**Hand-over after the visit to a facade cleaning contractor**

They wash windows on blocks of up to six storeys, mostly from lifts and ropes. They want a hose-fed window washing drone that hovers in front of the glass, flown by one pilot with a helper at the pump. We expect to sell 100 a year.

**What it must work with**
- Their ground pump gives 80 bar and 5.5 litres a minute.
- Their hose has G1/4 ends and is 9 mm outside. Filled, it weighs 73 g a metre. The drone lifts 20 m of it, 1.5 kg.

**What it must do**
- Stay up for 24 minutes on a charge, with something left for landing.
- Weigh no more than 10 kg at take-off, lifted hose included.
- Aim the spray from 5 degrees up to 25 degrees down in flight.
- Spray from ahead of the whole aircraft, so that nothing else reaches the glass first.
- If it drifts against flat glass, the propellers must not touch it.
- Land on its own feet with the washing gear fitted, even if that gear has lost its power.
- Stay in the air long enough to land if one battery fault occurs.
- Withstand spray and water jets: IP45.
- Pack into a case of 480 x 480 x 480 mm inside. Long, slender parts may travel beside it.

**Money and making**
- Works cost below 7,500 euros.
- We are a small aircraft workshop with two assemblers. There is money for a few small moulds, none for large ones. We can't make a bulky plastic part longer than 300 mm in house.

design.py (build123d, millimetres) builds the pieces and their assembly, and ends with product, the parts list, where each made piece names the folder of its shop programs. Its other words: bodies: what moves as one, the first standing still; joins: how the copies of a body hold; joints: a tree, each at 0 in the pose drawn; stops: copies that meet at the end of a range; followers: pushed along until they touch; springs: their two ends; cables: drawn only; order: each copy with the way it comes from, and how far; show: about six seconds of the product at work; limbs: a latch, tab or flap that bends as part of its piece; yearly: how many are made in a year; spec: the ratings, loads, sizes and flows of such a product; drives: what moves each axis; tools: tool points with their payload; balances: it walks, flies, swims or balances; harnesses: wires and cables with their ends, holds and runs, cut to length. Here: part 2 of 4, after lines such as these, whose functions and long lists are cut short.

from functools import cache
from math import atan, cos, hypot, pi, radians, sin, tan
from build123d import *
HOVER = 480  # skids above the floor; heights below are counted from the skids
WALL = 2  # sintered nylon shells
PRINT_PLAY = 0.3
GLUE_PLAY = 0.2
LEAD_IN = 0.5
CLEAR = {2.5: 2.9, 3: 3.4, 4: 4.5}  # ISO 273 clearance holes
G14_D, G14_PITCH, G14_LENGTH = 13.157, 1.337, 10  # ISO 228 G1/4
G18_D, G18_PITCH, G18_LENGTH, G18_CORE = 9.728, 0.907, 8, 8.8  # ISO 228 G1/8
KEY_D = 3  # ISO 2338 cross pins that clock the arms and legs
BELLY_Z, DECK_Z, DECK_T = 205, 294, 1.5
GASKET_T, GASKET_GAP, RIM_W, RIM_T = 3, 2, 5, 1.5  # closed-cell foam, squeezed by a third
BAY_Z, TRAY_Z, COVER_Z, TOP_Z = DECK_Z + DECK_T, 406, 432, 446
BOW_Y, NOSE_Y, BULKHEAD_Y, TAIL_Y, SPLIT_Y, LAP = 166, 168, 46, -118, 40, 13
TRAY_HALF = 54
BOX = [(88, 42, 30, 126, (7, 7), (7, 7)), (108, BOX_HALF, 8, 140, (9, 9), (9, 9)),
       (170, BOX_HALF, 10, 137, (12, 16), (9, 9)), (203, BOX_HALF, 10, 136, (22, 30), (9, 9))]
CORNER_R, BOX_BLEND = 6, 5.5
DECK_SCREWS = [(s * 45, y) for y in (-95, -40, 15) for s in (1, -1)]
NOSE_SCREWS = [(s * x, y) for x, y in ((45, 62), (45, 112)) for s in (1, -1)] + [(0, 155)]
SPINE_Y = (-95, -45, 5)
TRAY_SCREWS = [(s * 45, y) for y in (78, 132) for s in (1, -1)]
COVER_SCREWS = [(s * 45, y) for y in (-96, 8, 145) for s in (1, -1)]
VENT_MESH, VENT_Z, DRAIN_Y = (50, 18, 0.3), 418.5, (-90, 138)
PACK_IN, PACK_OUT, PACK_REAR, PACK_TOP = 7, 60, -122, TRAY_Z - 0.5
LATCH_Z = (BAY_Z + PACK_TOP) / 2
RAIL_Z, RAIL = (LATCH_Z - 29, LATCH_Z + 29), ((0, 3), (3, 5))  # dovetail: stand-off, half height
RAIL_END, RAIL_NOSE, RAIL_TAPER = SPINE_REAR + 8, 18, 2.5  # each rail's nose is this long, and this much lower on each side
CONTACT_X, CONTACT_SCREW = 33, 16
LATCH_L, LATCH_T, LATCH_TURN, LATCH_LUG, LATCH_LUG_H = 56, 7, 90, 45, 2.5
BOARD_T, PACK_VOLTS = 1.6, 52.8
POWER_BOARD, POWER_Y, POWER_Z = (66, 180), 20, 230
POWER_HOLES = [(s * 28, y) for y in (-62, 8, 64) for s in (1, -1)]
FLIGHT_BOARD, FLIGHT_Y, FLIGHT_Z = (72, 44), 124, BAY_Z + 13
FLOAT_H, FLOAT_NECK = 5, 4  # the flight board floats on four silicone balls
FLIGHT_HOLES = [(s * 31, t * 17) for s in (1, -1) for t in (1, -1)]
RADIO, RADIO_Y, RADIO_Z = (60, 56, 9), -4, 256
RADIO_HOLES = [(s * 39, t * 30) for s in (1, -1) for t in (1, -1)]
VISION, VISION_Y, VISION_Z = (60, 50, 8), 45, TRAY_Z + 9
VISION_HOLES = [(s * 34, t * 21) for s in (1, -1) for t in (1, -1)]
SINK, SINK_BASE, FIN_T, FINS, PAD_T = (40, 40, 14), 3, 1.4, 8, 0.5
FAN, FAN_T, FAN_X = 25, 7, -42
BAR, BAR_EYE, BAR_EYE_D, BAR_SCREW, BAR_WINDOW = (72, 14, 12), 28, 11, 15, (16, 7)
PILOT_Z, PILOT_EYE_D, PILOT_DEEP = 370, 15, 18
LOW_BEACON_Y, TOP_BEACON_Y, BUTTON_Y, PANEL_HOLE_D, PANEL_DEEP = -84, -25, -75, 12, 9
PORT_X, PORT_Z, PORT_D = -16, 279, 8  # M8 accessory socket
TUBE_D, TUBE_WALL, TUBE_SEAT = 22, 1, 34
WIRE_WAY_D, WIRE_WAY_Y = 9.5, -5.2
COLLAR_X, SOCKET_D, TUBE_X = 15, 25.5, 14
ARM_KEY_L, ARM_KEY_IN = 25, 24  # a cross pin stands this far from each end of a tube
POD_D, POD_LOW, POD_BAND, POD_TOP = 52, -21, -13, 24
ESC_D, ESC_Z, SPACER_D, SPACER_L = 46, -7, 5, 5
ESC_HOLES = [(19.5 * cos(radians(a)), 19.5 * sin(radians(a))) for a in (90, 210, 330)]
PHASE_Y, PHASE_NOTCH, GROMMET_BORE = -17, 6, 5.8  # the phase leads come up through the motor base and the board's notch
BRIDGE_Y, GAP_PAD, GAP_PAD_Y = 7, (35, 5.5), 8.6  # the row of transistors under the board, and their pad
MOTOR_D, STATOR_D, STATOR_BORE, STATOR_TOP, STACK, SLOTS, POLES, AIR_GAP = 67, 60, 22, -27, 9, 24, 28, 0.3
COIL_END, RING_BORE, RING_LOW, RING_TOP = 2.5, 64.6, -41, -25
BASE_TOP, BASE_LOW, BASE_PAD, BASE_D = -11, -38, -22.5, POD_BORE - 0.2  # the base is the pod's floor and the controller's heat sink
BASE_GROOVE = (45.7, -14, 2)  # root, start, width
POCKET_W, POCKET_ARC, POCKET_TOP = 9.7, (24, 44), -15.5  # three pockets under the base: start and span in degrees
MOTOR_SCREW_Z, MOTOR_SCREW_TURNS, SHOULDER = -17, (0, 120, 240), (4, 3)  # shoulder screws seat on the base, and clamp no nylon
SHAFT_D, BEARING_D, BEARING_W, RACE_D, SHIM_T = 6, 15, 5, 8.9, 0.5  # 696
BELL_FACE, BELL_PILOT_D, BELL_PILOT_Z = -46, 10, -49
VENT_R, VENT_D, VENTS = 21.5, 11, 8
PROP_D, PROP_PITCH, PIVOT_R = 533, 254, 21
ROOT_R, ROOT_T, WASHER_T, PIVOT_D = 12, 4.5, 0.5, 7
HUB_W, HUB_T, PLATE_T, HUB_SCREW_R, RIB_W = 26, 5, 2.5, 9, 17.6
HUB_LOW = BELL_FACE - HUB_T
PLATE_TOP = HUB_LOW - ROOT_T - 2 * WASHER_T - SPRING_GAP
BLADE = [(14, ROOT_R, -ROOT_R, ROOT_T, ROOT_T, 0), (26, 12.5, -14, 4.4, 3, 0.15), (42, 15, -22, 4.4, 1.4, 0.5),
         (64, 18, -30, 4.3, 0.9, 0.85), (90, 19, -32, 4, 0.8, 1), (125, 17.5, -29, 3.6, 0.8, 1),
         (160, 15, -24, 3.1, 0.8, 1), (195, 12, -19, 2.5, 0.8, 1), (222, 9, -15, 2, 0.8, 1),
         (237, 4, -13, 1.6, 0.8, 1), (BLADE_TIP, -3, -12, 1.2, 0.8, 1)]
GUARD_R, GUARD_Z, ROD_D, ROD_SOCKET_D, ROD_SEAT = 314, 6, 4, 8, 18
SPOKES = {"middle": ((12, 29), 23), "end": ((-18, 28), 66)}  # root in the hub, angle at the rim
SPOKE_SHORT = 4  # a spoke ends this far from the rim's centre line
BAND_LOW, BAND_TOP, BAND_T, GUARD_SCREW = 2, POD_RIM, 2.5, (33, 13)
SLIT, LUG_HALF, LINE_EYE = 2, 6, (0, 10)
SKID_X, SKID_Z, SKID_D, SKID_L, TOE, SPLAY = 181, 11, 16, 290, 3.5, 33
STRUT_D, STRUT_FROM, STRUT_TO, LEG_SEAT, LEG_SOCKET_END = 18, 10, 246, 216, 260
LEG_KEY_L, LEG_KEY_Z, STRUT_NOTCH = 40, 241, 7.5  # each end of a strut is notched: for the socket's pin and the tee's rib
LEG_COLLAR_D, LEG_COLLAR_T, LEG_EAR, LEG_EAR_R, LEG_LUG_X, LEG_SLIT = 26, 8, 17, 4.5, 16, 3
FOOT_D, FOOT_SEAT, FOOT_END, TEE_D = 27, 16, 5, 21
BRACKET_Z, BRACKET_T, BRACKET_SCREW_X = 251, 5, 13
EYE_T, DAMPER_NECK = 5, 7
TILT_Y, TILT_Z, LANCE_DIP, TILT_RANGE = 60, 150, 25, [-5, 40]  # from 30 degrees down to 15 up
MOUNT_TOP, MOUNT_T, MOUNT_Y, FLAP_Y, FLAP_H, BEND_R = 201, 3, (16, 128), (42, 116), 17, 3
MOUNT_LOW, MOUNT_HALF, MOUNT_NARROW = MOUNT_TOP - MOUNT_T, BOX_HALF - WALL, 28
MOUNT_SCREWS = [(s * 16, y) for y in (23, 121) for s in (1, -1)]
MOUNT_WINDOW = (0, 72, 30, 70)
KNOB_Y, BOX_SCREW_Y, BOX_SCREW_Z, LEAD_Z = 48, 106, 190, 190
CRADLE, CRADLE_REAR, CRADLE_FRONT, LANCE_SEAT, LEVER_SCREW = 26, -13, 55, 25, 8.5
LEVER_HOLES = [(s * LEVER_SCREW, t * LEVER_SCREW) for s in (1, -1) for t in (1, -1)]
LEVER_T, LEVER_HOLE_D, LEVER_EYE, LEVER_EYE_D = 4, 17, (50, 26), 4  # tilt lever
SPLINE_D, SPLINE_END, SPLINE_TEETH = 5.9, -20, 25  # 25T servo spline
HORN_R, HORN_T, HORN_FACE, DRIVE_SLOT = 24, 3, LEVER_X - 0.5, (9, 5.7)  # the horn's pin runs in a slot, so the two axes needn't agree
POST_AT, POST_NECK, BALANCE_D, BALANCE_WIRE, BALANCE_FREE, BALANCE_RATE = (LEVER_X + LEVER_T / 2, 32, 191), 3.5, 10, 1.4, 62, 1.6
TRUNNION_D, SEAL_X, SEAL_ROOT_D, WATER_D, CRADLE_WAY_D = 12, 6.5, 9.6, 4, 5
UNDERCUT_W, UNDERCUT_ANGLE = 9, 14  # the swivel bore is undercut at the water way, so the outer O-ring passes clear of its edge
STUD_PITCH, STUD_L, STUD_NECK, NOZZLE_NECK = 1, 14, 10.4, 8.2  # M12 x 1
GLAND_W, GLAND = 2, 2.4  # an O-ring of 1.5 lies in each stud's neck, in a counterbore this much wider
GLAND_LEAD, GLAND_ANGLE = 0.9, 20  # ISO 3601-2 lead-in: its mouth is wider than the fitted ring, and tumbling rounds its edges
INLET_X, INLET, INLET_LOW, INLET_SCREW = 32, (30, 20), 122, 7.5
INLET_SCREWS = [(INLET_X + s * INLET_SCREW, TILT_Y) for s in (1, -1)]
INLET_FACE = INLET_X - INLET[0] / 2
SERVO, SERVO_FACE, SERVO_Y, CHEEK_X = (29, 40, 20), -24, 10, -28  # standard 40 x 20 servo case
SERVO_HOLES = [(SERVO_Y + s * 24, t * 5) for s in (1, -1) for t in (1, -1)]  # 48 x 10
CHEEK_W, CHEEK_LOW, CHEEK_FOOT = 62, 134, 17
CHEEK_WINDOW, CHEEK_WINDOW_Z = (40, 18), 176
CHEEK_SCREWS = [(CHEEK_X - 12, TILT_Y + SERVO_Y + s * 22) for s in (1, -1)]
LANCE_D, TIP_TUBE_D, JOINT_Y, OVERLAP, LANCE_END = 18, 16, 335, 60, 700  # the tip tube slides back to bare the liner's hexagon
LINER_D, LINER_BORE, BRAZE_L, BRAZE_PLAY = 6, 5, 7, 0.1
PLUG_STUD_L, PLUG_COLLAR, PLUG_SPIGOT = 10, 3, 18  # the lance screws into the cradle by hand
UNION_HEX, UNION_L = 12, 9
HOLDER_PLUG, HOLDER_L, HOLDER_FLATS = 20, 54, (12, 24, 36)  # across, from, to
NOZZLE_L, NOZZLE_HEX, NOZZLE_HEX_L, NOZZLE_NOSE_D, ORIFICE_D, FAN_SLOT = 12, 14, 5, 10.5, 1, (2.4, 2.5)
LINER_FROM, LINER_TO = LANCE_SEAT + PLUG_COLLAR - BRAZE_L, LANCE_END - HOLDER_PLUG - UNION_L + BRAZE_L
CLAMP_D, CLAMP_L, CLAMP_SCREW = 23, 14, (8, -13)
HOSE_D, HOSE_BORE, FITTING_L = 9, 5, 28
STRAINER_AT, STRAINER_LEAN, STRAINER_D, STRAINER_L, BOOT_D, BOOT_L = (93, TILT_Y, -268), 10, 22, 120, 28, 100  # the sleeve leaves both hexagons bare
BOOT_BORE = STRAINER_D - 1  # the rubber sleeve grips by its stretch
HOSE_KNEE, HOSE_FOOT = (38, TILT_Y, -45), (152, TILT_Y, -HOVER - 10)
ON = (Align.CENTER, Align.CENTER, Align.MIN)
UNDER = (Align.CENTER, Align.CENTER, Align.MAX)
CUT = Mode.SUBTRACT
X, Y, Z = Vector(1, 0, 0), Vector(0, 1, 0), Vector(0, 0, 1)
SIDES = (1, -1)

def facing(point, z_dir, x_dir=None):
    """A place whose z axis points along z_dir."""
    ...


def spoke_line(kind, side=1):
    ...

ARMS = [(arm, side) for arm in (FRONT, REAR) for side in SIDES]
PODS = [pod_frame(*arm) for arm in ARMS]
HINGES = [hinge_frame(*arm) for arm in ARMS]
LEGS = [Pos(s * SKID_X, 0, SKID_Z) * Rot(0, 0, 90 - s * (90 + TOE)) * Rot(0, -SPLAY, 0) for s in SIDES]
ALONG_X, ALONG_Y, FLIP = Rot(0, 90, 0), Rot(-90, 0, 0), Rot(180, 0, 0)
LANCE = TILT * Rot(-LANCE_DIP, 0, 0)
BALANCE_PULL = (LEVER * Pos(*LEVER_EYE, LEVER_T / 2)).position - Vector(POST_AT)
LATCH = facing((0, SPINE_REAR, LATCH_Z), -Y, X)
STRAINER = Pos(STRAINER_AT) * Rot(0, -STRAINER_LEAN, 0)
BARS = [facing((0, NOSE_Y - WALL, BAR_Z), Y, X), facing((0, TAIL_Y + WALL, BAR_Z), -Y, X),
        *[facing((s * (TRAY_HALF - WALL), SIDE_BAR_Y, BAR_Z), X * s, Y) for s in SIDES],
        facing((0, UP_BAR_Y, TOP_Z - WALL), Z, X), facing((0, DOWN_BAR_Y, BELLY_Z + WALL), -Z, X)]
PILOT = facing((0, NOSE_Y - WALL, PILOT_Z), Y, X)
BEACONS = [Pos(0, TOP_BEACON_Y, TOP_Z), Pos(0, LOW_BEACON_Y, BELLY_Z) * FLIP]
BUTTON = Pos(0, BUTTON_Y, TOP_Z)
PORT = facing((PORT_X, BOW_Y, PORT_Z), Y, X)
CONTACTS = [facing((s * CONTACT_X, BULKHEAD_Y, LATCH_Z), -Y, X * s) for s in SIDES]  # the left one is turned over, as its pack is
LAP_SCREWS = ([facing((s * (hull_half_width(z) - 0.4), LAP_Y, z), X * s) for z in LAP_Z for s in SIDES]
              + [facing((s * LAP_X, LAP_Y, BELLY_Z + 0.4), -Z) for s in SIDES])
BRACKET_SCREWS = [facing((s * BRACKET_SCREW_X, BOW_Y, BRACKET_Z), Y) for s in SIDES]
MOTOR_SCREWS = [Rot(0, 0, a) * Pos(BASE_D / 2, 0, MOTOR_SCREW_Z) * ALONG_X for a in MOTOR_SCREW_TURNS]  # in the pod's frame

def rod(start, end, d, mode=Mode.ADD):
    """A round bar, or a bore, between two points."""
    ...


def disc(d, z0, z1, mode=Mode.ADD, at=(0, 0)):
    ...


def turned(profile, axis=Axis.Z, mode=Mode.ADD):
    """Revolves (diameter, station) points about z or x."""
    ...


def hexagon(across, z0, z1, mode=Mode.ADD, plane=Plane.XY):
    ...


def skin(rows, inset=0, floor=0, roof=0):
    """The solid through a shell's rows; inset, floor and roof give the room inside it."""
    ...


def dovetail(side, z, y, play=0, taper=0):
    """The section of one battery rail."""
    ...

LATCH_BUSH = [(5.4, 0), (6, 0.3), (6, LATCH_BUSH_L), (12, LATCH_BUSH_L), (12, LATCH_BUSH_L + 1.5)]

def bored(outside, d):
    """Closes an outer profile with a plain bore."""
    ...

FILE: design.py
# ---------------------------------------------------------------- motors and propellers

BASE_UPPER = [(BASE_D - 1, BASE_TOP), (BASE_D, BASE_TOP - LEAD_IN), (BASE_D, POD_LOW), (54, POD_LOW)]
BASE_LOWER = [(STATOR_BORE - 1, BASE_LOW), (STATOR_BORE - 0.04, BASE_LOW + LEAD_IN), (STATOR_BORE - 0.04, STATOR_TOP), (24, STATOR_TOP),
              (24, BASE_PAD), (BASE_UPPER[-1][0], BASE_PAD)]
SEAT_D = BEARING_D + 0.02  # room for retaining compound, which sets under the preload
UPPER_SEAT = [(BEARING_D + 0.6, BASE_TOP), (SEAT_D, BASE_TOP - 0.3), (SEAT_D, BASE_TOP - BEARING_W - SHIM_T), (12, BASE_TOP - BEARING_W - SHIM_T)]
LOWER_SEAT = [(BEARING_D + 0.6, BASE_LOW), (SEAT_D, BASE_LOW + 0.3), (SEAT_D, BASE_LOW + BEARING_W), (12, BASE_LOW + BEARING_W)]


def base_pockets():
    with BuildSketch(Plane.XY.offset(BASE_PAD), mode=Mode.PRIVATE) as pockets:
        for turn in MOTOR_SCREW_TURNS:
            with BuildLine(mode=Mode.PRIVATE):
                middle = CenterArc((0, 0), -PHASE_Y, turn + POCKET_ARC[0], POCKET_ARC[1])
            SlotArc(middle, POCKET_W)
    return pockets.sketch


def make_motor_base():
    with BuildPart() as p:
        turned([*BASE_UPPER, *BASE_LOWER[::-1], *LOWER_SEAT, *UPPER_SEAT[::-1]])
        groove(*BASE_GROOVE)
        extrude(base_pockets(), POCKET_TOP - BASE_PAD, dir=Z, mode=CUT)
        disc(WIRE_WAY_D, POCKET_TOP, BASE_TOP, CUT, (0, PHASE_Y))
        for point in ESC_HOLES:
            disc(SPACER_D + 0.1, ESC_Z - SPACER_L, BASE_TOP, CUT, point)
            tapped((*point, BASE_TOP), -Z, 2.5, 2.05, 7.5, 9)
        with Locations(*MOTOR_SCREWS):
            tapped((0, 0, 0), -Z, 3, 2.5, 6, 8)
    return p.part


BELL_LOWER = [(BELL_PILOT_D - 1, BELL_PILOT_Z), (BELL_PILOT_D - 0.04, BELL_PILOT_Z + LEAD_IN), (BELL_PILOT_D - 0.04, BELL_FACE), (26, BELL_FACE),
              (30, RING_LOW - 2.5), (MOTOR_D - 3, RING_LOW - 2.5), (MOTOR_D, RING_LOW - 1), (MOTOR_D, RING_LOW)]
BELL_UPPER = [(8.5, BASE_LOW), (8.5, RING_LOW + 1.5), (RING_BORE - 0.7, RING_LOW + 1.5), (RING_BORE - 0.04, RING_LOW + 1.2),
              (RING_BORE - 0.04, RING_LOW), (MOTOR_D, RING_LOW)]
HUB_HOLES = [(0, s * HUB_SCREW_R) for s in SIDES]
PIVOT_HOLES = [(s * PIVOT_R, 0) for s in SIDES]


def make_motor_bell():
    with BuildPart() as p:
        turned(bored([*BELL_LOWER, *BELL_UPPER[-2::-1]], SHAFT_D))
        with PolarLocations(VENT_R, VENTS):
            disc(VENT_D, BELL_FACE, BASE_LOW, CUT)
        for point in HUB_HOLES:
            disc(3, BELL_FACE, BASE_LOW, CUT, point)
    return p.part


CLIP_Z, CLIP_GROOVE = BASE_TOP + SHIM_T, (5, 0.8)  # DIN 6799 5
SHAFT_PROFILE = [(5.4, CLIP_Z + 2.3), (SHAFT_D, CLIP_Z + 2), (SHAFT_D, BASE_LOW), (SHAFT_D + 0.03, BASE_LOW - 0.5),
                 (SHAFT_D + 0.03, BELL_PILOT_Z), (8, BELL_PILOT_Z), (8, BELL_PILOT_Z - 1.5)]


def groove(root_d, z0, width):
    turned([(root_d, z0), (root_d + 6, z0), (root_d + 6, z0 + width), (root_d, z0 + width)], mode=CUT)


def make_motor_shaft():
    with BuildPart() as p:
        turned(bored(SHAFT_PROFILE, 0))
        groove(CLIP_GROOVE[0], CLIP_Z, CLIP_GROOVE[1])
    return p.part


def make_propeller_hub():
    with BuildPart() as p:
        with BuildSketch(Plane.XY.offset(PLATE_TOP)):
            SlotCenterToCenter(2 * PIVOT_R, HUB_W)
            Circle(BELL_PILOT_D / 2, mode=CUT)
            with Locations(*PIVOT_HOLES):
                Circle(2, mode=CUT)
            with Locations(*HUB_HOLES):
                Circle(CLEAR[3] / 2, mode=CUT)
        extrude(amount=BELL_FACE - PLATE_TOP)
        with Locations((0, 0, HUB_LOW)), GridLocations(RIB_W + 40, 0, 2, 1):
            Box(40, 40, 10, align=UNDER, mode=CUT)  # the rib that stays stops the folded blades
    return p.part


def make_propeller_plate():
    with BuildPart() as p:
        with BuildSketch():
            SlotCenterToCenter(2 * PIVOT_R, HUB_W)
            Circle(BELL_PILOT_D / 2, mode=CUT)
            with Locations(*PIVOT_HOLES):
                Circle(2.1, mode=CUT)
            with Locations(*HUB_HOLES):
                Circle(CLEAR[3] / 2, mode=CUT)
        extrude(amount=PLATE_T)
    return p.part


def ring(inside, outside, height):
    with BuildPart() as p:
        disc(outside, 0, height)
        disc(inside, 0, height, CUT)
    return p.part


PIVOT_BUSH = [(PIVOT_D - 0.1, 0), (PIVOT_D - 0.1, HUB_LOW - PLATE_TOP - 0.3), (PIVOT_D - 0.7, HUB_LOW - PLATE_TOP)]


def make_pivot_bush():
    with BuildPart() as p:
        turned(bored(PIVOT_BUSH, 4.1))
    return p.part


def make_blade_washer():
    return ring(PIVOT_D + 0.2, 20, WASHER_T)


def blade_point(row, hand, u, face):
    """A point of a blade section: u runs from the leading to the trailing edge, face from -1 (under) to 1 (upper)."""
    x, lead, trail, thick, land, share = row
    y = lead + (trail - lead) * u
    slope = tan(share * atan(PROP_PITCH / (2 * pi * (x + PIVOT_R))))
    inside = min(max(u, 0), 1)
    swell = (thick - land) * 3.2 * inside ** 0.7 * (1 - inside)
    camber = (thick - land) * 1.6 * inside * (1 - inside)
    return Vector(x, hand * y, y * slope + camber + face * (land + swell) / 2)


CHORD_STEPS = (0, 0.08, 0.22, 0.4, 0.6, 0.8, 1)


def blade_section(row, hand):
    upper, under = [[blade_point(row, hand, u, face) for u in CHORD_STEPS] for face in SIDES]
    curves = [Edge.make_spline(points, parameters=list(CHORD_STEPS)) for points in (upper, under)]
    return Face(Wire([curves[0], Edge.make_line(upper[-1], under[-1]), curves[1], Edge.make_line(under[0], upper[0])]))


def blade(hand):
    neck = BLADE[0][0]
    with BuildPart() as p:
        loft([blade_section(row, hand) for row in BLADE])
        with BuildSketch():
            Circle(ROOT_R)
            Rectangle(neck, 2 * ROOT_R, align=(Align.MIN, Align.CENTER))
            Circle(PIVOT_D / 2, mode=CUT)
            with Locations((-ROOT_R, 0)):
                Rectangle(0.8, 10, mode=CUT)  # a flat for the gate
        extrude(amount=ROOT_T / 2, both=True)
    return p.part


def make_blade_ccw():
    return blade(1)


def make_blade_cw():
    return blade(-1)


# ---------------------------------------------------------------- guards and legs

def make_guard_hub():
    screw_x, screw_z = GUARD_SCREW
    with BuildPart() as p:
        disc(POD_D + 2 * BAND_T, BAND_LOW, BAND_TOP)
        with Locations((screw_x - 1, 0, screw_z)):
            Box(12, 2 * LUG_HALF, 11)
        lines = [spoke_line(kind, s) for kind in SPOKES for s in SIDES]
        for root, tip in lines:
            out = (tip - root).normalized()
            rod(root - out * 11, root + out * ROD_SEAT, ROD_SOCKET_D - 0.2)
            with BuildSketch(Plane(root, x_dir=out, z_dir=out.cross(Z))):
                Polygon((-11, 0), (ROD_SEAT - 1, 0), (ROD_SEAT - 1, 4.5), (-11, 15), align=None)
            extrude(amount=1, both=True)
        for root, tip in lines:
            rod(root, tip, ROD_D + GLUE_PLAY, CUT)
        turned(bored([(POD_D + 1, BAND_LOW), (POD_D, BAND_LOW + 1), (POD_D, BAND_TOP)], 0), mode=CUT)
        with BuildSketch(Plane.YZ.offset(-15)), Locations((0, -5)):
            RectangleRounded(32.6, 40.2, 12)  # straddles the pod's neck, which clocks it
        extrude(amount=-20, mode=CUT)
        Box(POD_D, SLIT, 60, align=(Align.MIN, Align.CENTER, Align.CENTER), mode=CUT)
        rod((screw_x, -10, screw_z), (screw_x, 10, screw_z), CLEAR[3], CUT)
        hexagon(5.7, -1.5, 1, CUT, Plane((screw_x, -LUG_HALF, screw_z), x_dir=Z, z_dir=-Y))
    return p.part


def rim_arc(d, start, end):
    """A round bar along the guard's rim, between two angles."""
    return Solid.revolve(Face(Wire.make_circle(d / 2, Plane((GUARD_R, 0, 0), z_dir=Y))), end - start, Axis.Z).rotate(Axis.Z, start)


def rim_joint(kind):
    """Lies at the rim's centre line, with x pointing out from the rotor."""
    root, tip = spoke_line(kind)
    inward = (root - tip).normalized().rotate(Axis.Z, -SPOKES[kind][1])
    home = Pos(-GUARD_R, 0, 0)
    with BuildPart() as p:
        add(home * (rim_arc(ROD_SOCKET_D, -4, 1.2) if kind == "end" else rim_arc(ROD_SOCKET_D, -1.6, 1.6)))
        rod((0, 0, 0), inward * (ROD_SEAT + SPOKE_SHORT), ROD_SOCKET_D - 1)
        if kind == "end":
            with BuildSketch():
                Polygon((0, 0), (inward.X * 19, inward.Y * 19), (-0.6, -19), align=None)
                with Locations(LINE_EYE):
                    SlotOverall(12, 7, rotation=90)
                    Circle(1.3, mode=CUT)
            extrude(amount=1.2, both=True)
            disc(11, -7, 7)
        add(home * rim_arc(ROD_D + GLUE_PLAY, -5, 0 if kind == "end" else 5), mode=CUT)
        with Locations((-0.5, 0 if kind == "end" else 15, 0)):
            Box(10, 30, ROD_D + GLUE_PLAY, align=(Align.MIN, Align.MAX, Align.CENTER), mode=CUT)  # the rim is laid in from outside
        rod(inward * SPOKE_SHORT, inward * 30, ROD_D + GLUE_PLAY, CUT)
    return p.part


def make_rim_tee():
    return rim_joint("middle")


def make_rim_corner():
    return rim_joint("end")


def leg_collar_outline():
    with BuildSketch(mode=Mode.PRIVATE) as outline:
        Circle(LEG_COLLAR_D / 2)
        SlotCenterToCenter(2 * LEG_EAR, 2 * LEG_EAR_R, rotation=90)
        with Locations((LEG_LUG_X - 4, 0)):
            RectangleRounded(16, 2 * LUG_HALF + 2, 1.5)
        fillet([v for v in outline.vertices() if abs(hypot(v.X, v.Y) - LEG_COLLAR_D / 2) < 0.01 and abs(v.Y) > 1], 3.2)
    return outline.sketch


def make_leg_collar():
    with BuildPart() as p:
        extrude(leg_collar_outline(), LEG_COLLAR_T)
        disc(STRUT_D, 0, LEG_COLLAR_T, CUT)
        Box(30, LEG_SLIT, 30, align=(Align.MIN, Align.CENTER, Align.CENTER), mode=CUT)
        for s, d in zip(SIDES, (CLEAR[3], 3)):
            disc(CLEAR[3], 0, LEG_COLLAR_T, CUT, (0, s * LEG_EAR))
            rod((LEG_LUG_X, 0, LEG_COLLAR_T / 2), (LEG_LUG_X, s * 10, LEG_COLLAR_T / 2), d, CUT)
    return p.part


def make_skid_tee():
    with BuildPart() as p:
        rod((0, -20, 0), (0, 20, 0), TEE_D)
        chamfer(p.edges().filter_by(GeomType.CIRCLE), 1)
        turned(bored([(TEE_D - 2, 0), (STRUT_D + 6, 14), (STRUT_D + 5, 41), (STRUT_D + 3.5, 42)], 0))
        rod((0, -21, 0), (0, 21, 0), SKID_D + PRINT_PLAY, CUT)
        bore = STRUT_D + PRINT_PLAY
        turned(bored([(bore, STRUT_FROM), (bore, 41.5), (bore + 1, 42)], 0), mode=CUT)
        with Locations((0, 0, STRUT_FROM)):
            Box(KEY_D - 0.1, bore + 1, STRUT_NOTCH - 2.5, align=ON)  # clocks the strut
    return p.part


def make_skid_pad():
    with BuildPart() as p:
        turned(bored([(FOOT_D, -FOOT_SEAT), (FOOT_D - 0.8, FOOT_END)], 0))
        fillet(p.edges().sort_by(Axis.Z)[-1], 8)
        turned(bored([(SKID_D + 1, -FOOT_SEAT), (SKID_D - 0.5, 1 - FOOT_SEAT), (SKID_D - 0.8, 0)], 0), mode=CUT)
    return p.part


# ---------------------------------------------------------------- washing unit

def belly_shell(side):
    with BuildPart() as p:
        for inset, mode in ((0, Mode.ADD), (WALL, CUT)):
            box = skin(BOX, inset, inset)
            chines = [edge for edge in box.edges().filter_by(lambda edge: edge.bounding_box().size.Z < 0.01) if edge.center().Z < TILT_Z]
            add(box.fillet(BOX_BLEND - inset, chines), mode=mode)
        with BuildSketch(Plane.XZ.offset(-116)):
            with Locations((0, 133.5)):
                RectangleRounded(LANCE_D + 4, 99, 6)  # the lance swings in this slot
            with Locations((0, LEAD_Z)):
                Circle(4)
        extrude(amount=-40, mode=CUT)
        split(bisect_by=Plane.YZ, keep=Keep.TOP if side > 0 else Keep.BOTTOM)
        for y in (KNOB_Y, BOX_SCREW_Y):
            rod((0, y, BOX_SCREW_Z), (side * 60, y, BOX_SCREW_Z), CLEAR[3], CUT)
        if side > 0:
            with BuildSketch(Plane.XY.offset(BOX[0][0])), Locations((INLET_X / 2, TILT_Y)):
                SlotCenterToCenter(INLET_X, HOSE_D + 7)  # passes the hose
            extrude(amount=8, mode=CUT)
    return p.part


def make_right_shell():
    return belly_shell(1)


def make_left_shell():
    return belly_shell(-1)


def make_belly_plate():
    with BuildPart() as p:
        with BuildSketch(Plane.XZ.offset(-FLAP_Y[0])):
            with Locations((0, MOUNT_TOP - FLAP_H)):
                RectangleRounded(2 * MOUNT_HALF, 2 * FLAP_H, BEND_R + MOUNT_T)
                RectangleRounded(2 * (MOUNT_HALF - MOUNT_T), 2 * (FLAP_H - MOUNT_T), BEND_R, mode=CUT)
                Rectangle(200, 50, align=(Align.CENTER, Align.MAX), mode=CUT)
        extrude(amount=FLAP_Y[0] - FLAP_Y[1])
        with BuildSketch(Plane.XY.offset(MOUNT_LOW)), Locations((0, sum(MOUNT_Y) / 2)):
            RectangleRounded(2 * MOUNT_NARROW, MOUNT_Y[1] - MOUNT_Y[0], 5)
        extrude(amount=MOUNT_T)
        extrude(Pos(0, 0, MOUNT_LOW) * belly_plate_holes(), MOUNT_T, mode=CUT)
        for y in (KNOB_Y, BOX_SCREW_Y):
            rod((-60, y, BOX_SCREW_Z), (60, y, BOX_SCREW_Z), 3, CUT)
        disc(4, MOUNT_LOW, MOUNT_TOP, CUT, POST_AT[:2])
    return p.part


def belly_plate_holes():
    with BuildSketch(mode=Mode.PRIVATE) as holes:
        with Locations(MOUNT_WINDOW[:2]):
            RectangleRounded(*MOUNT_WINDOW[2:], 6)
        with Locations(*MOUNT_SCREWS, *INLET_SCREWS):
            Circle(CLEAR[4] / 2)
        with Locations(*CHEEK_SCREWS):
            Circle(CLEAR[3] / 2)
    return holes.sketch


def make_servo_bracket():
    with BuildPart() as p:
        with BuildSketch(Plane.XZ.offset(-TILT_Y - SERVO_Y)) as section:
            inner = (CHEEK_X - MOUNT_T, MOUNT_LOW - MOUNT_T)
            Polygon((CHEEK_X, CHEEK_LOW), (CHEEK_X, MOUNT_LOW), (CHEEK_X - CHEEK_FOOT, MOUNT_LOW),
                    (CHEEK_X - CHEEK_FOOT, inner[1]), inner, (inner[0], CHEEK_LOW), align=None)
            fillet(section.vertices().sort_by_distance((CHEEK_X, MOUNT_LOW))[0], BEND_R + MOUNT_T)
            fillet(section.vertices().sort_by_distance(inner)[0], BEND_R)
        extrude(amount=CHEEK_W / 2, both=True)
        with BuildSketch(Plane.YZ.offset(CHEEK_X)), Locations((TILT_Y, TILT_Z)):
            with Locations((SERVO_Y, 0)):
                RectangleRounded(SERVO[1] + 0.6, SERVO[2] + 0.6, 1)
            with Locations((SERVO_Y, CHEEK_WINDOW_Z - TILT_Z)):
                RectangleRounded(*CHEEK_WINDOW, 5)
            with Locations(*SERVO_HOLES):
                Circle(1.5)
        extrude(amount=-MOUNT_T, mode=CUT)
        for point in CHEEK_SCREWS:
            disc(3, MOUNT_LOW - MOUNT_T, MOUNT_LOW, CUT, point)
    return p.part


INLET_TOP, INLET_FOOT, INLET_EYE_Z, INLET_EYE_D = MOUNT_LOW - TILT_Z, INLET_LOW - TILT_Z, 22, 22


def drilled(start, way, d, depth):
    """A blind hole with its drill point."""
    with Locations(facing(start, way)):
        disc(d, 0, depth, CUT)
        with Locations((0, 0, depth)):
            Cone(d / 2, 0, d / 2 * tan(radians(20)), align=ON, mode=CUT)


def tapped(start, way, d, core, thread, depth):
    rod(start, Vector(start) + way * thread, d, CUT)
    drilled(start, way, core, depth)


def gland_profile(neck):
    """Diameter and depth of the O-ring's counterbore round a stud's neck, from its mouth to its floor."""
    bore = neck + GLAND
    return [(bore + 2 * GLAND_LEAD * tan(radians(GLAND_ANGLE)), 0), (bore, GLAND_LEAD), (bore, GLAND_W)]


def gland(start, way, neck):
    (mouth, _), (bore, _), _ = gland_profile(neck)
    with Locations(facing(start, way)):
        disc(bore, 0, GLAND_W, CUT)
        Cone(mouth / 2, bore / 2, GLAND_LEAD, align=ON, mode=CUT)


def make_inlet_block():
    with BuildPart() as p:
        with BuildSketch(Plane.XY.offset(INLET_FOOT)):
            RectangleRounded(*INLET, 2)
        extrude(amount=INLET_TOP - INLET_FOOT)
        tapped((0, 0, INLET_FOOT), Z, G14_D, 11.8, 12.5, 15.5)  # G1/4 water inlet
        drilled((0, 0, INLET_FOOT), Z, 5, -INLET_FOOT)
        face = X * (-INLET[0] / 2)
        tapped(face, X, TRUNNION_D, TRUNNION_D - STUD_PITCH, STUD_L + 2, STUD_L + 6)
        gland(face, X, STUD_NECK)
        rod((0, -20, INLET_EYE_Z), (0, 20, INLET_EYE_Z), INLET_EYE_D, CUT)
        for s in SIDES:
            tapped((s * INLET_SCREW, 0, INLET_TOP), -Z, 4, 3.3, 9.5, 12)
    return p.part


JOURNAL_END, TRUNNION_CLIP, TRUNNION_HEX = -CRADLE / 2 - 3, -CRADLE / 2 - 1.2, 17
TRUNNION_GROOVES = [(8, TRUNNION_CLIP, 1.1), (SEAL_ROOT_D, -SEAL_X - 1, 2), (SEAL_ROOT_D, -2, 4), (SEAL_ROOT_D, SEAL_X - 1, 2)]  # root, start, width
JOURNAL = [(TRUNNION_D - 1, JOURNAL_END), (TRUNNION_D - 0.04, JOURNAL_END + 0.8), (TRUNNION_D - 0.04, CRADLE / 2 + 0.1)]
TRUNNION_STUD = [(TRUNNION_D - 1.4, INLET_FACE + STUD_L), (TRUNNION_D, INLET_FACE + STUD_L - 0.7), (TRUNNION_D, INLET_FACE)]


def make_trunnion():  # the lance tilts on it and the water passes through it
    with BuildPart() as p:
        turned(bored([*JOURNAL, *TRUNNION_STUD[::-1]], 0))
        for cut in [*TRUNNION_GROOVES, (STUD_NECK, INLET_FACE, GLAND_W)]:
            groove(*cut)
        hexagon(TRUNNION_HEX, JOURNAL[-1][1], INLET_FACE)
        drilled((0, 0, TRUNNION_STUD[0][1]), -Z, WATER_D, TRUNNION_STUD[0][1] + 2)
        rod((0, -6, 0), (0, 6, 0), 3, CUT)
    return p.part


UNDERCUT_D = TRUNNION_D + UNDERCUT_W * tan(radians(UNDERCUT_ANGLE))


def make_lance_cradle():
    with BuildPart() as p:
        with BuildSketch(Plane.XZ.offset(-CRADLE_REAR)):
            RectangleRounded(CRADLE, CRADLE, 2)
        extrude(amount=CRADLE_REAR - CRADLE_FRONT)
        half = CRADLE / 2
        turned(bored([(TRUNNION_D + 1, -half), (TRUNNION_D, LEAD_IN - half), (TRUNNION_D, half - LEAD_IN), (TRUNNION_D + 1, half)], 0), Axis.X, CUT)
        turned(bored([(TRUNNION_D, -UNDERCUT_W / 2), (UNDERCUT_D, 0), (TRUNNION_D, UNDERCUT_W / 2)], 0), Axis.X, CUT)
        seat = Y * LANCE_SEAT
        rod(seat, Y * CRADLE_FRONT, LANCE_D + GLUE_PLAY, CUT)
        tapped(seat, -Y, TRUNNION_D, TRUNNION_D - STUD_PITCH, PLUG_STUD_L + 2, PLUG_STUD_L + 4)
        gland(seat, -Y, STUD_NECK)
        rod((0, 0, 0), seat, CRADLE_WAY_D, CUT)
        for y, z in LEVER_HOLES:
            tapped((-half, y, z), X, 3, 2.5, 7, 9)
    return p.part


def make_tilt_lever():  # the servo's horn drives it, and the balance spring pulls at its eye
    half, (eye_y, eye_z), arm = CRADLE / 2, LEVER_EYE, LEVER_EYE_D / 2 + 3
    with BuildPart() as p:
        with BuildSketch() as flat:
            Polygon((-half, -half), (half, -half), (eye_y + arm, -3), (eye_y + arm, eye_z + arm), (eye_y - arm, eye_z + arm), (eye_y - arm, 8),
                    (half, half), (-half, half), align=None)
            fillet(flat.vertices(), 4)
            Circle(LEVER_HOLE_D / 2, mode=CUT)
            with Locations(*LEVER_HOLES):
                Circle(CLEAR[3] / 2, mode=CUT)
            with Locations((HORN_R, 0)):
                RectangleRounded(*DRIVE_SLOT, 1.5, mode=CUT)
            with Locations(LEVER_EYE):
                Circle(LEVER_EYE_D / 2, mode=CUT)
        extrude(amount=LEVER_T)
    return p.part


def make_liner():
    return ring(LINER_BORE, LINER_D, LINER_TO - LINER_FROM)


PLUG_END, PLUG_HOLLOW = PLUG_COLLAR + PLUG_SPIGOT, 13
PLUG_STUD = [(TRUNNION_D - 1.4, -PLUG_STUD_L), (TRUNNION_D, 0.7 - PLUG_STUD_L), (TRUNNION_D, 0), (LANCE_D, 0)]
PLUG_FRONT = [(TIP_TUBE_D - 1, PLUG_END), (TIP_TUBE_D - 0.1, PLUG_END - LEAD_IN), (TIP_TUBE_D - 0.1, PLUG_COLLAR), (LANCE_D, PLUG_COLLAR)]


def make_lance_plug():
    with BuildPart() as p:
        turned(bored([*PLUG_STUD, *PLUG_FRONT[::-1]], LINER_BORE))
        groove(STUD_NECK, -GLAND_W, GLAND_W)
        disc(PLUG_HOLLOW, PLUG_COLLAR, PLUG_END, CUT)
        disc(LINER_D + BRAZE_PLAY, PLUG_COLLAR - BRAZE_L, PLUG_COLLAR, CUT)
    return p.part


NOZZLE_STUD = [(8.4, -G18_LENGTH), (G18_D, 0.7 - G18_LENGTH), (G18_D, 0)]
UNION_D = TIP_TUBE_D - 2 * TUBE_WALL - 0.6

def make_liner_union():  # its corners are turned off to pass the tip tube
    with BuildPart() as p:
        hexagon(UNION_HEX, 0, UNION_L)
        disc(UNION_D, 0, UNION_L, Mode.INTERSECT)
        turned(bored(NOZZLE_STUD, 0))
        groove(NOZZLE_NECK, -GLAND_W, GLAND_W)
        disc(WATER_D, -G18_LENGTH, UNION_L, CUT)
        disc(LINER_D + BRAZE_PLAY, UNION_L - BRAZE_L, UNION_L, CUT)
    return p.part


def lance_clamp(seat_d):
    """Bonded on the tube behind it; its slit half grips what comes out of that tube."""
    y, z = CLAMP_SCREW
    with BuildPart() as p:
        rod((0, -CLAMP_L, 0), (0, CLAMP_L, 0), CLAMP_D)
        chamfer(p.edges().filter_by(GeomType.CIRCLE), 1)
        with BuildSketch(Plane.YZ), Locations((y, z + 2)):
            RectangleRounded(10, 14, 3)
        extrude(amount=LUG_HALF, both=True)
        rod((0, -CLAMP_L, 0), (0, 0, 0), seat_d + GLUE_PLAY, CUT)
        rod((0, 0, 0), (0, CLAMP_L, 0), TIP_TUBE_D, CUT)
        with Locations((0, 1.5, 0)):
            Box(SLIT, CLAMP_L, 30, align=(Align.CENTER, Align.MIN, Align.MAX), mode=CUT)
            Box(30, 1, 30, align=(Align.CENTER, Align.MIN, Align.MAX), mode=CUT)
        rod((-15, y, z), (15, y, z), CLEAR[3], CUT)
        rod((LUG_HALF, y, z), (15, y, z), 7.5, CUT)
        hexagon(5.7, -1.5, 8, CUT, Plane((-LUG_HALF, y, z), x_dir=Y, z_dir=-X))
    return p.part


def make_middle_clamp():
    return lance_clamp(LANCE_D)


def make_tip_clamp():
    return lance_clamp(TIP_TUBE_D)


PLUG_D = TIP_TUBE_D - 2 * TUBE_WALL - 0.1
HOLDER_REAR = [(PLUG_D - 1, -HOLDER_PLUG), (PLUG_D, LEAD_IN - HOLDER_PLUG), (PLUG_D, 0), (TIP_TUBE_D, 0), (TIP_TUBE_D, CLAMP_L + 2)]
HOLDER_FRONT = [(13, HOLDER_L), (14, HOLDER_L - LEAD_IN), (14, CLAMP_L + 4), (TIP_TUBE_D, CLAMP_L + 2)]
PORT_THREAD, PORT_DEPTH = 10, 13


def make_nozzle_holder():
    across, start, end = HOLDER_FLATS
    with BuildPart() as p:
        turned(bored([*HOLDER_REAR, *HOLDER_FRONT[-2::-1]], LINER_D))
        for face, inward in ((Z * -HOLDER_PLUG, Z), (Z * HOLDER_L, -Z)):  # G1/8 ports
            tapped(face, inward, G18_D, G18_CORE, PORT_THREAD, PORT_DEPTH)
            gland(face, inward, NOZZLE_NECK)
        with Locations((0, 0, start)), GridLocations(across + 4, 0, 2, 1):
            Box(4, TIP_TUBE_D, end - start, align=ON, mode=CUT)  # spanner flats
    return p.part


def make_nozzle_guard():  # a socket passes over it to the nozzle's hexagon
    with BuildPart() as p:
        turned(bored([(NOZZLE_HEX - 0.2, NOZZLE_HEX_L), (NOZZLE_HEX - 0.2, NOZZLE_L + 1), (NOZZLE_HEX - 1, NOZZLE_L + 3)], NOZZLE_NOSE_D + GLUE_PLAY))
    return p.part


def make_hose_sleeve():
    return ring(BOOT_BORE, BOOT_D, BOOT_L)


# ---------------------------------------------------------------- bought parts

def make_button_screw(d, length):  # ISO 7380
    head, high, key = {2.5: (4.7, 1.4, 1.5), 3: (5.7, 1.65, 2), 4: (7.6, 2.2, 2.5)}[d]
    with BuildPart() as p:
        turned(bored([(0.78 * d, -length), (d, 0.12 * d - length), (d, 0), (head, 0), (head, 0.15 * high),
                      (0.85 * head, 0.55 * high), (0.5 * head, high)], 0))
        hexagon(key, 0.3 * high, high, CUT)
    return p.part


def make_tapping_screw(d, length):  # ISO 7049
    head, high = 1.9 * d, 0.83 * d
    with BuildPart() as p:
        turned(bored([(0.2 * d, -length), (d, 0.8 * d - length), (d, 0), (head, 0), (head, 0.58 * high), (0.65 * head, high)], 0))
        with Locations(Pos(0, 0, high), Pos(0, 0, high) * Rot(0, 0, 90)):
            Box(d, 0.22 * d, high, mode=CUT)
    return p.part


def make_shoulder_screw():  # M3
    d, length = SHOULDER
    with BuildPart() as p:
        turned(bored([(2.4, -4.5), (3, -4.2), (3, 0), (d, 0), (d, length), (7, length), (7, length + 1.4), (6.2, length + 1.8)], 0))
        hexagon(2, length, length + 1.8, CUT)
    return p.part


def make_cap_screw(length):  # ISO 4762 M3
    with BuildPart() as p:
        turned(bored([(2.4, -length), (3, 0.3 - length), (3, 0), (5.5, 0), (5.5, 2.7), (4.9, 3)], 0))
        hexagon(2.5, 1.5, 3, CUT)
    return p.part


def make_thumb_screw(length, head):  # DIN 464 M3
    with BuildPart() as p:
        turned(bored([(2.4, -length), (3, 0.3 - length), (3, 0), (6, 0), (6, 5), (head, 5), (head, 8), (head - 1, 8.5)], 0))
    return p.part


def make_nut():  # ISO 10511 M3
    with BuildPart() as p:
        hexagon(5.5, 0, 2.4)
        turned(bored([(5.2, 2.4), (5.2, 3.4), (4.4, 4)], 0))
        disc(3, 0, 4, CUT)
    return p.part


def make_insert():  # M4 x 6
    with BuildPart() as p:
        turned(bored([(5, -6), (5, 0)], 4))
    return p.part


def make_clip(groove_d, outside, thick):  # DIN 6799
    with BuildPart() as p:
        with BuildSketch():
            Circle(outside / 2)
            Circle(groove_d / 2, mode=CUT)
            Rectangle(outside, 0.82 * groove_d, align=(Align.MIN, Align.CENTER), mode=CUT)
        extrude(amount=thick)
    return p.part


def make_seal(bore, cord):  # ISO 3601
    with BuildPart() as p:
        Torus((bore + cord) / 2, cord / 2)
    return p.part


def make_spring_washer(inside, outside, thick, fitted):
    """A bowed washer, squeezed to its fitted height."""
    rise = fitted - thick
    r = outside ** 2 / (8 * rise) + rise / 2
    with BuildPart() as p:
        with BuildSketch(Plane.YZ), Locations((0, rise - r)):
            Circle(r + thick)
            Circle(r, mode=CUT)
        extrude(amount=outside, both=True)
        disc(outside, -1, fitted + 1, Mode.INTERSECT)
        disc(inside, -1, fitted + 1, CUT)
    return p.part


def make_carbon_tube(d, length, play=0):
    return ring(d - 2 * TUBE_WALL + play, d, length)


def arm_tube_length(arm):
    return arm["reach"] - TUBE_X - arm["socket"] + TUBE_SEAT


def make_arm_tube(k):
    """Its two cross holes stand square to each other but for the hinge pin's cant, and so set the rotor's axis."""
    length = arm_tube_length(ARMS[k][0])
    across_pod = Plane((HINGES[k] * ALONG_X).inverse() * PODS[k]).y_dir
    with BuildPart() as p:
        add(make_carbon_tube(TUBE_D, length))
        for station, across in ((ARM_KEY_IN, X), (length - ARM_KEY_IN, across_pod)):
            rod(Z * station - across * TUBE_D, Z * station + across * TUBE_D, KEY_D + 0.1, CUT)
    return p.part


def make_leg_strut():
    length = STRUT_TO - STRUT_FROM
    with BuildPart() as p:
        add(make_carbon_tube(STRUT_D, length))
        with BuildSketch(Plane.XZ), Locations((0, 0), (0, length)):
            SlotOverall(2 * STRUT_NOTCH, KEY_D + 0.1, rotation=90)
        extrude(amount=STRUT_D, both=True, mode=CUT)
    return p.part


LOOP_R = (BALANCE_D - BALANCE_WIRE) / 2
BALANCE_FITTED = BALANCE_PULL.length + (POST_NECK - LEVER_EYE_D) / 2 + 0.8  # inside the loops


def make_balance_spring():
    inside = LOOP_R - BALANCE_WIRE / 2
    with BuildPart() as p:
        turned(bored([(BALANCE_D, 2 * inside - 1), (BALANCE_D, BALANCE_FITTED - 2 * inside + 1)], BALANCE_D - 2 * BALANCE_WIRE))
        with Locations(*[Pos(0, 0, z) * ALONG_Y for z in (inside, BALANCE_FITTED - inside)]):
            Torus(LOOP_R, BALANCE_WIRE / 2)
    return p.part


def make_spring_post():
    neck = MOUNT_LOW - POST_AT[2]
    with BuildPart() as p:
        hexagon(7, 0, 2.5)
        turned(bored([(3.2, -5), (4, -4.6), (4, 0), (POST_NECK, 2.5), (POST_NECK, neck + 1.5), (6, neck + 3), (6, neck + 4)], 0))
    return p.part


def make_nozzle():
    wide, deep = FAN_SLOT
    with BuildPart() as p:
        turned(bored([*NOZZLE_STUD, (NOZZLE_NOSE_D, 0), (NOZZLE_NOSE_D, NOZZLE_L)], ORIFICE_D))
        groove(NOZZLE_NECK, -GLAND_W, GLAND_W)
        hexagon(NOZZLE_HEX, 0, NOZZLE_HEX_L)
        drilled((0, 0, -G18_LENGTH), Z, WATER_D, G18_LENGTH + NOZZLE_L - deep - 1.5)
        with BuildSketch(Plane.YZ), Locations((0, NOZZLE_L)):  # the V-slot spreads the jet to a fan
            Polygon((0, -deep), (wide / 2, 0), (-wide / 2, 0), align=None)
        extrude(amount=NOZZLE_NOSE_D, both=True, mode=CUT)
    return p.part


def make_spoke(kind):
    root, tip = spoke_line(kind)
    with BuildPart() as p:
        disc(ROD_D, 0, (tip - root).length - SPOKE_SHORT)
    return p.part


def make_guard_rim():
    with BuildPart() as p:
        add(rim_arc(ROD_D, -SPOKES["end"][1], SPOKES["end"][1]))
    return p.part


def make_stator():
    low = STATOR_TOP - STACK
    with BuildPart() as p:
        with BuildSketch(Plane.XY.offset(low)):
            Circle(STATOR_D / 2)
            Circle(STATOR_BORE / 2, mode=CUT)
            with PolarLocations(STATOR_D / 2 - 5, SLOTS, 180 / SLOTS):
                Rectangle(12, 1.2, mode=CUT)
        extrude(amount=STACK)
        with Locations((0, 0, low - COIL_END)), PolarLocations(22.5, SLOTS):
            Box(11, 3.6, STACK + 2 * COIL_END, align=ON)
    return p.part


def make_magnet_ring():
    with BuildPart() as p:
        with BuildSketch(Plane.XY.offset(STATOR_TOP - STACK - 1)):
            Circle(RING_BORE / 2 + 0.5)
            Circle(STATOR_D / 2 + AIR_GAP, mode=CUT)
            with PolarLocations(RING_BORE / 2, POLES):
                Rectangle(6, 1.4, mode=CUT)
        extrude(amount=STACK + 2)
        turned(bored([(MOTOR_D, RING_LOW), (MOTOR_D, RING_TOP)], RING_BORE))
    return p.part


def make_battery():
    """The right-hand pack; turned over about y it is the left-hand one."""
    high, wide = PACK_TOP - BAY_Z, PACK_OUT - PACK_IN
    with BuildPart() as p:
        with Locations((PACK_IN + wide / 2, (PACK_REAR + BULKHEAD_Y) / 2, LATCH_Z)):
            Box(wide, BULKHEAD_Y - PACK_REAR, high)
        outer = p.faces().sort_by(Axis.X)[-1].edges()
        chamfer(outer.filter_by(Axis.Y) + outer.sort_by(Axis.Y)[:1], 6)
        fillet(p.faces().sort_by(Axis.X)[-1].edges().sort_by(Axis.Y)[:3], 5)
        extrude([dovetail(1, z, BULKHEAD_Y, PRINT_PLAY) for z in RAIL_Z], BULKHEAD_Y - RAIL_END + 2, dir=-Y, mode=CUT)
        with Locations((DECK_SCREWS[0][0], BULKHEAD_Y, LATCH_Z)), Locations((0, 0, high / 2), (0, 0, -high / 2)):
            Box(10, 2 * (BULKHEAD_Y - PACK_REAR - 12), 9, mode=CUT)  # clears the deck's screws
        with Locations(CONTACTS[0]):
            Box(42, 18, 6.5, align=ON, mode=CUT)
            Box(20.1, 10.1, 15, align=ON, mode=CUT)
        with BuildSketch(Plane.YZ.offset(PACK_OUT)), Locations((PACK_REAR + 26, LATCH_Z)), GridLocations(6, 0, 4, 1):
            SlotOverall(46, 3, rotation=90)  # finger grip
        extrude(amount=-1, mode=CUT)
        with BuildSketch(Plane.XZ.offset(-PACK_REAR)), Locations((40, LATCH_Z)):
            Circle(4)  # charge button
            with GridLocations(0, 14, 1, 4):
                Circle(1.2)
        extrude(amount=-0.8, mode=CUT)
    return p.part


def make_battery_contact():
    with BuildPart() as p:
        Box(40, 16, 2, align=ON)
        Box(22, 12, 8, align=UNDER)
        Box(20, 10, 14, align=ON)
        chamfer(p.edges().group_by(Axis.Z)[-1], 1)
        for s in SIDES:
            disc(CLEAR[3], 0, 2, CUT, (s * CONTACT_SCREW, 0))
    return p.part


def make_stereo_bar():
    with BuildPart() as p:
        Box(*BAR, align=UNDER)
        Box(*BAR_WINDOW, WALL, align=ON)
        for s in SIDES:
            disc(BAR_EYE_D, 0, WALL + 0.8, at=(s * BAR_EYE, 0))
            disc(2.5, -6, 0, CUT, (s * BAR_SCREW, 0))
    return p.part


def make_pilot_camera():
    with BuildPart() as p:
        Box(22, 22, PILOT_DEEP, align=UNDER)
        Box(2 * BAR_SCREW + 7, 10, 7, align=UNDER)
        disc(PILOT_EYE_D, 0, 5)
        for s in SIDES:
            disc(2.5, -6, 0, CUT, (s * BAR_SCREW, 0))
    return p.part


def make_module(size, holes):
    """A screened module on a carrier with four screw holes."""
    with BuildPart() as p:
        with BuildSketch():
            for x, y in holes:
                with Locations((x - (4 if x > 0 else -4), y - (2 if y > 0 else -2))):
                    RectangleRounded(15, 11, 3)
            with Locations(*holes):
                Circle(1.6, mode=CUT)
        extrude(amount=2)
        Box(*size, align=ON)
    return p.part


def make_thermal_pad():
    with BuildPart() as p:
        Box(*SINK[:2], PAD_T, align=ON)
    return p.part


def make_gap_pad():
    """The transistors sink into it, and it leads their heat into the motor base."""
    with BuildPart() as p:
        with Locations((0, GAP_PAD_Y, BASE_TOP)):
            Box(*GAP_PAD, ESC_Z - BASE_TOP, align=ON)
        disc(BEARING_D, BASE_TOP, ESC_Z, CUT)  # squeezed, it stays clear of the shaft's clip
    return p.part


def make_vent_mesh():
    with BuildPart() as p:
        Box(*VENT_MESH, align=UNDER)
    return p.part


def make_fan():
    with BuildPart() as p:
        with BuildSketch():
            RectangleRounded(FAN, FAN, 2)
            Circle(FAN / 2 - 1, mode=CUT)
            Circle(6)
            with PolarLocations(8.5, 7):
                Rectangle(7, 1.6, rotation=15)
            with GridLocations(20, 20, 2, 2):
                Circle(1.4, mode=CUT)
        extrude(amount=FAN_T / 2, both=True)
    return p.part


def make_panel_part(bezel, crown, deep):
    """A beacon or push button with a bezel that seals on the shell."""
    with BuildPart() as p:
        turned(bored([(PANEL_HOLE_D, -deep), (PANEL_HOLE_D, 0), (bezel, 0), (bezel - 1, 1.2), (bezel - 5, 1.2), (bezel - 7, crown)], 0))
    return p.part


def make_accessory_socket():  # IEC 61076-2-104 M8
    with BuildPart() as p:
        disc(PORT_D, -10, 6)
        hexagon(11, 0, 2.5)
    return p.part


def make_panel_nut(d):
    with BuildPart() as p:
        hexagon(d + 3, 0, 2.5)
        disc(d, 0, 2.5, CUT)
    return p.part


def make_grommet():
    with BuildPart() as p:
        turned(bored([(WIRE_WAY_D - 1, -4.5), (WIRE_WAY_D, -3.5), (WIRE_WAY_D, 0), (12, 0), (12, 1)], GROMMET_BORE))
    return p.part


def make_damper():
    with BuildPart() as p:
        half = EYE_T / 2
        turned(bored([(7, half + 2), (9, half), (DAMPER_NECK, half), (DAMPER_NECK, -half), (11, -half), (14, -half - 4),
                      (14, -half - 8), (9, -half - 12), (9, -half - 15)], 4))
    return p.part


def make_board_damper():
    lower = [(3, -BOARD_T - 2), (5.5, -BOARD_T), (FLOAT_NECK, -BOARD_T), (FLOAT_NECK, 0), (6.5, 0), (8, 1.5)]
    with BuildPart() as p:
        turned(bored([*lower, *[(d, FLOAT_H - z) for d, z in reversed(lower)]], 2))
    return p.part


def hose(path, fittings):
    """A length of pressure hose with crimped G1/4 ends; a fitting's z points out along its thread."""
    with BuildPart() as p:
        with BuildSketch(Plane(path @ 0, z_dir=path % 0)):
            Circle(HOSE_D / 2)
            Circle(HOSE_BORE / 2, mode=CUT)
        sweep(path=path)
        for fitting in fittings:
            with Locations(fitting):
                disc(G14_D, 0, G14_LENGTH)
                disc(13, -FITTING_L - 1, 0)
            hexagon(17, -6, 0, plane=Plane(fitting))
            with Locations(fitting):
                disc(HOSE_BORE - 1, -FITTING_L - 1, G14_LENGTH, CUT)
    return p.part


WHIP_ENDS = [Pos(INLET_X, TILT_Y, INLET_LOW), STRAINER * Pos(0, 0, STRAINER_L / 2) * FLIP]
FEED_END = STRAINER * Pos(0, 0, -STRAINER_L / 2)


def tail(fitting):
    return (fitting * Pos(0, 0, -FITTING_L)).position


def make_whip_hose():
    path = Edge.make_spline([tail(WHIP_ENDS[0]), Vector(HOSE_KNEE), tail(WHIP_ENDS[1])], [-Z, Plane(WHIP_ENDS[1]).z_dir])
    return hose(path, WHIP_ENDS)


def make_feed_hose():  # it goes on to the ground pump, and ends here at the floor
    start = tail(FEED_END)
    path = Edge.make_tangent_arc(start, -Plane(FEED_END).z_dir, HOSE_FOOT)
    with BuildPart() as p:
        add(hose(path, [FEED_END]))
        split(bisect_by=Plane.XY.offset(-HOVER))
    return p.part


def make_strainer():
    half = STRAINER_L / 2
    with BuildPart() as p:
        hexagon(19, -half, half)
        disc(STRAINER_D, -BOOT_L / 2, BOOT_L / 2)
        disc(8, -half, half, CUT)
        for s in SIDES:
            disc(G14_D, s * (half - 12), s * half, CUT)
    return p.part


def make_round(d, length, lead_in=LEAD_IN):
    """A dowel pin or an antenna."""
    with BuildPart() as p:
        disc(d, 0, length)
        chamfer(p.edges().filter_by(GeomType.CIRCLE), lead_in)
    return p.part


def make_servo_case():
    with BuildPart() as p:
        with BuildSketch(Plane.YZ.offset(SERVO_FACE)), Locations((SERVO_Y, 0)):
            RectangleRounded(*SERVO[1:], 2)
        extrude(amount=-SERVO[0])
        with BuildSketch(Plane.YZ.offset(CHEEK_X - MOUNT_T)):
            with Locations((SERVO_Y, 0)):
                RectangleRounded(55, 18, 2)
            with Locations(*SERVO_HOLES):
                Circle(CLEAR[3] / 2, mode=CUT)
        extrude(amount=-2.5)
        rod((SERVO_FACE, 0, 0), (SERVO_FACE - 6, 0, 0), 8.1, CUT)
    return p.part


def servo_spline(play=0):
    with BuildSketch(Plane.XY.offset(SPLINE_END), mode=Mode.PRIVATE) as teeth:
        Polygon(*[Vector((SPLINE_D + play) / 2 - 0.25 * (k % 2), 0).rotate(Axis.Z, 180 * k / SPLINE_TEETH) for k in range(2 * SPLINE_TEETH)], align=None)
    return teeth.sketch


def make_servo_output():
    with BuildPart() as p:
        disc(8, SERVO_FACE - 5.9, SERVO_FACE)
        extrude(servo_spline(), SERVO_FACE - SPLINE_END)
        disc(3, SPLINE_END - 6, SPLINE_END, CUT)
    return p.part


def make_servo_horn():
    with BuildPart() as p:
        with BuildSketch(Plane.XY.offset(HORN_FACE)):
            SlotCenterPoint((HORN_R / 2, 0), (HORN_R, 0), 8)
            with Locations((HORN_R, 0)):
                Circle(1.5, mode=CUT)
        extrude(amount=-HORN_T)
        disc(12, SERVO_FACE + 0.5, HORN_FACE)
        extrude(servo_spline(0.04), SERVO_FACE - SPLINE_END, mode=CUT)
        disc(3.2, SPLINE_END, HORN_FACE, CUT)
        disc(6.5, HORN_FACE - 1, HORN_FACE, CUT)
    return p.part


# ---------------------------------------------------------------- where each copy stands

def each(frames, *offsets):
    return [frame * offset for frame in frames for offset in offsets]


def at_height(points, z, y0=0):
    return [Pos(x, y0 + y, z) for x, y in points]


def spoke_places(kind):
    return each(PODS, *[facing(root, tip - root) for root, tip in (spoke_line(kind, s) for s in SIDES)])


def joint_places(kind):
    return each(PODS, *[Rot(0, 0, s * SPOKES[kind][1]) * Pos(GUARD_R, 0, GUARD_Z) * Rot(90 - 90 * s, 0, 0) for s in SIDES])


HOME = [Location()]
CORNERS = ["front right", "front left", "rear right", "rear left"]
TUBE_NAMES = [f"{corner.capitalize()} arm tube" for corner in CORNERS]
MODULE_TOPS = [Pos(0, VISION_Y, VISION_Z + VISION[2]), Pos(0, RADIO_Y, RADIO_Z + RADIO[2])]
COLLARS = each(LEGS, Pos(0, 0, LEG_SEAT - LEG_COLLAR_T))
BEARINGS = each(PODS, Pos(0, 0, BASE_TOP - BEARING_W), Pos(0, 0, BASE_LOW))
NOZZLE = LANCE * Pos(0, LANCE_END + HOLDER_L, 0) * ALONG_Y
PLUG, UNION = LANCE * Pos(0, LANCE_SEAT, 0) * ALONG_Y, LANCE * Pos(0, LANCE_END - HOLDER_PLUG, 0) * ALONG_Y * FLIP
BALANCE = facing(POST_AT, BALANCE_PULL, X) * Pos(0, 0, -POST_NECK / 2 - 0.25)
SERVO_LUGS = CHEEK_X - MOUNT_T - 2.5
AT = {
    "Rear hull": HOME, "Front hull": HOME, "Nose housing": HOME, "Battery spine": HOME, "Sensor tray": HOME, "Top cover": HOME,
    "Payload bracket": HOME, "Right shell": HOME, "Left shell": HOME, "Belly plate": HOME, "Servo bracket": HOME,
    "Whip hose": HOME, "Feed hose": HOME,
    "Lap screw": LAP_SCREWS,
    "Insert": [*each(at_height(MOUNT_SCREWS, MOUNT_TOP), FLIP), LATCH],
    "Deck gasket": [Pos(0, 0, DECK_Z - GASKET_T)],
    "Nose gasket": [Pos(0, 0, BAY_Z)], "Tray gasket": [Pos(0, 0, TRAY_Z - GASKET_GAP)], "Cover gasket": [Pos(0, 0, COVER_Z - GASKET_T)],
    "Vent mesh": [facing((s * (TRAY_HALF - WALL), VISION_Y, VENT_Z), X * s, Y) for s in SIDES],
    "Deck": [Pos(0, 0, DECK_Z)],
    "Deck screw": at_height(DECK_SCREWS, BAY_Z),
    "Nose screw": at_height(NOSE_SCREWS, BAY_Z + 2 * WALL),
    "Spine screw": [Pos(0, y, DECK_Z) * FLIP for y in SPINE_Y],
    "Tray screw": at_height(TRAY_SCREWS + [(0, y) for y in SPINE_Y], TRAY_Z + WALL),
    "Cover screw": at_height(COVER_SCREWS, COVER_Z + WALL),
    "Battery": [Location(), Pos(0, 0, 2 * LATCH_Z) * Rot(0, 180, 0)],
    "Battery contact": CONTACTS,
    "Contact screw": each(CONTACTS, *[Pos(s * CONTACT_SCREW, 0, 2) for s in SIDES]),
    "Latch": [LATCH], "Latch bush": [LATCH],
    "Latch spring": [LATCH * Pos(0, 0, LATCH_T)],
    "Latch screw": [LATCH * Pos(0, 0, LATCH_BUSH[-1][1])],
    "Power board": [Pos(0, POWER_Y, POWER_Z)],
    "Power board screw": at_height(POWER_HOLES, POWER_Z + BOARD_T, POWER_Y),
    "Flight board": [Pos(0, FLIGHT_Y, FLIGHT_Z)],
    "Board damper": at_height(FLIGHT_HOLES, FLIGHT_Z - FLOAT_H, FLIGHT_Y),
    "Radio module": [Pos(0, RADIO_Y, RADIO_Z)],
    "Radio screw": at_height(RADIO_HOLES, RADIO_Z + 2, RADIO_Y),
    "Vision module": [Pos(0, VISION_Y, VISION_Z)],
    "Vision screw": at_height(VISION_HOLES, VISION_Z + 2, VISION_Y),
    "Thermal pad": MODULE_TOPS,
    "Heat sink": each(MODULE_TOPS, Pos(0, 0, PAD_T)),
    "Fan": [Pos(FAN_X, VISION_Y, TRAY_Z + WALL + FAN / 2) * ALONG_X],
    "Stereo bar": BARS, "Pilot camera": [PILOT],
    "Camera screw": each([*BARS, PILOT], *[Pos(s * BAR_SCREW, 0, WALL) for s in SIDES]),
    "Beacon": BEACONS, "Power button": [BUTTON], "Accessory socket": [PORT],
    "Socket nut": [PORT * Pos(0, 0, -WALL) * FLIP],
    "Panel nut": each([*BEACONS, BUTTON], Pos(0, 0, -WALL) * FLIP),
    "Bracket screw": each(BRACKET_SCREWS, Pos(0, 0, BRACKET_T)),
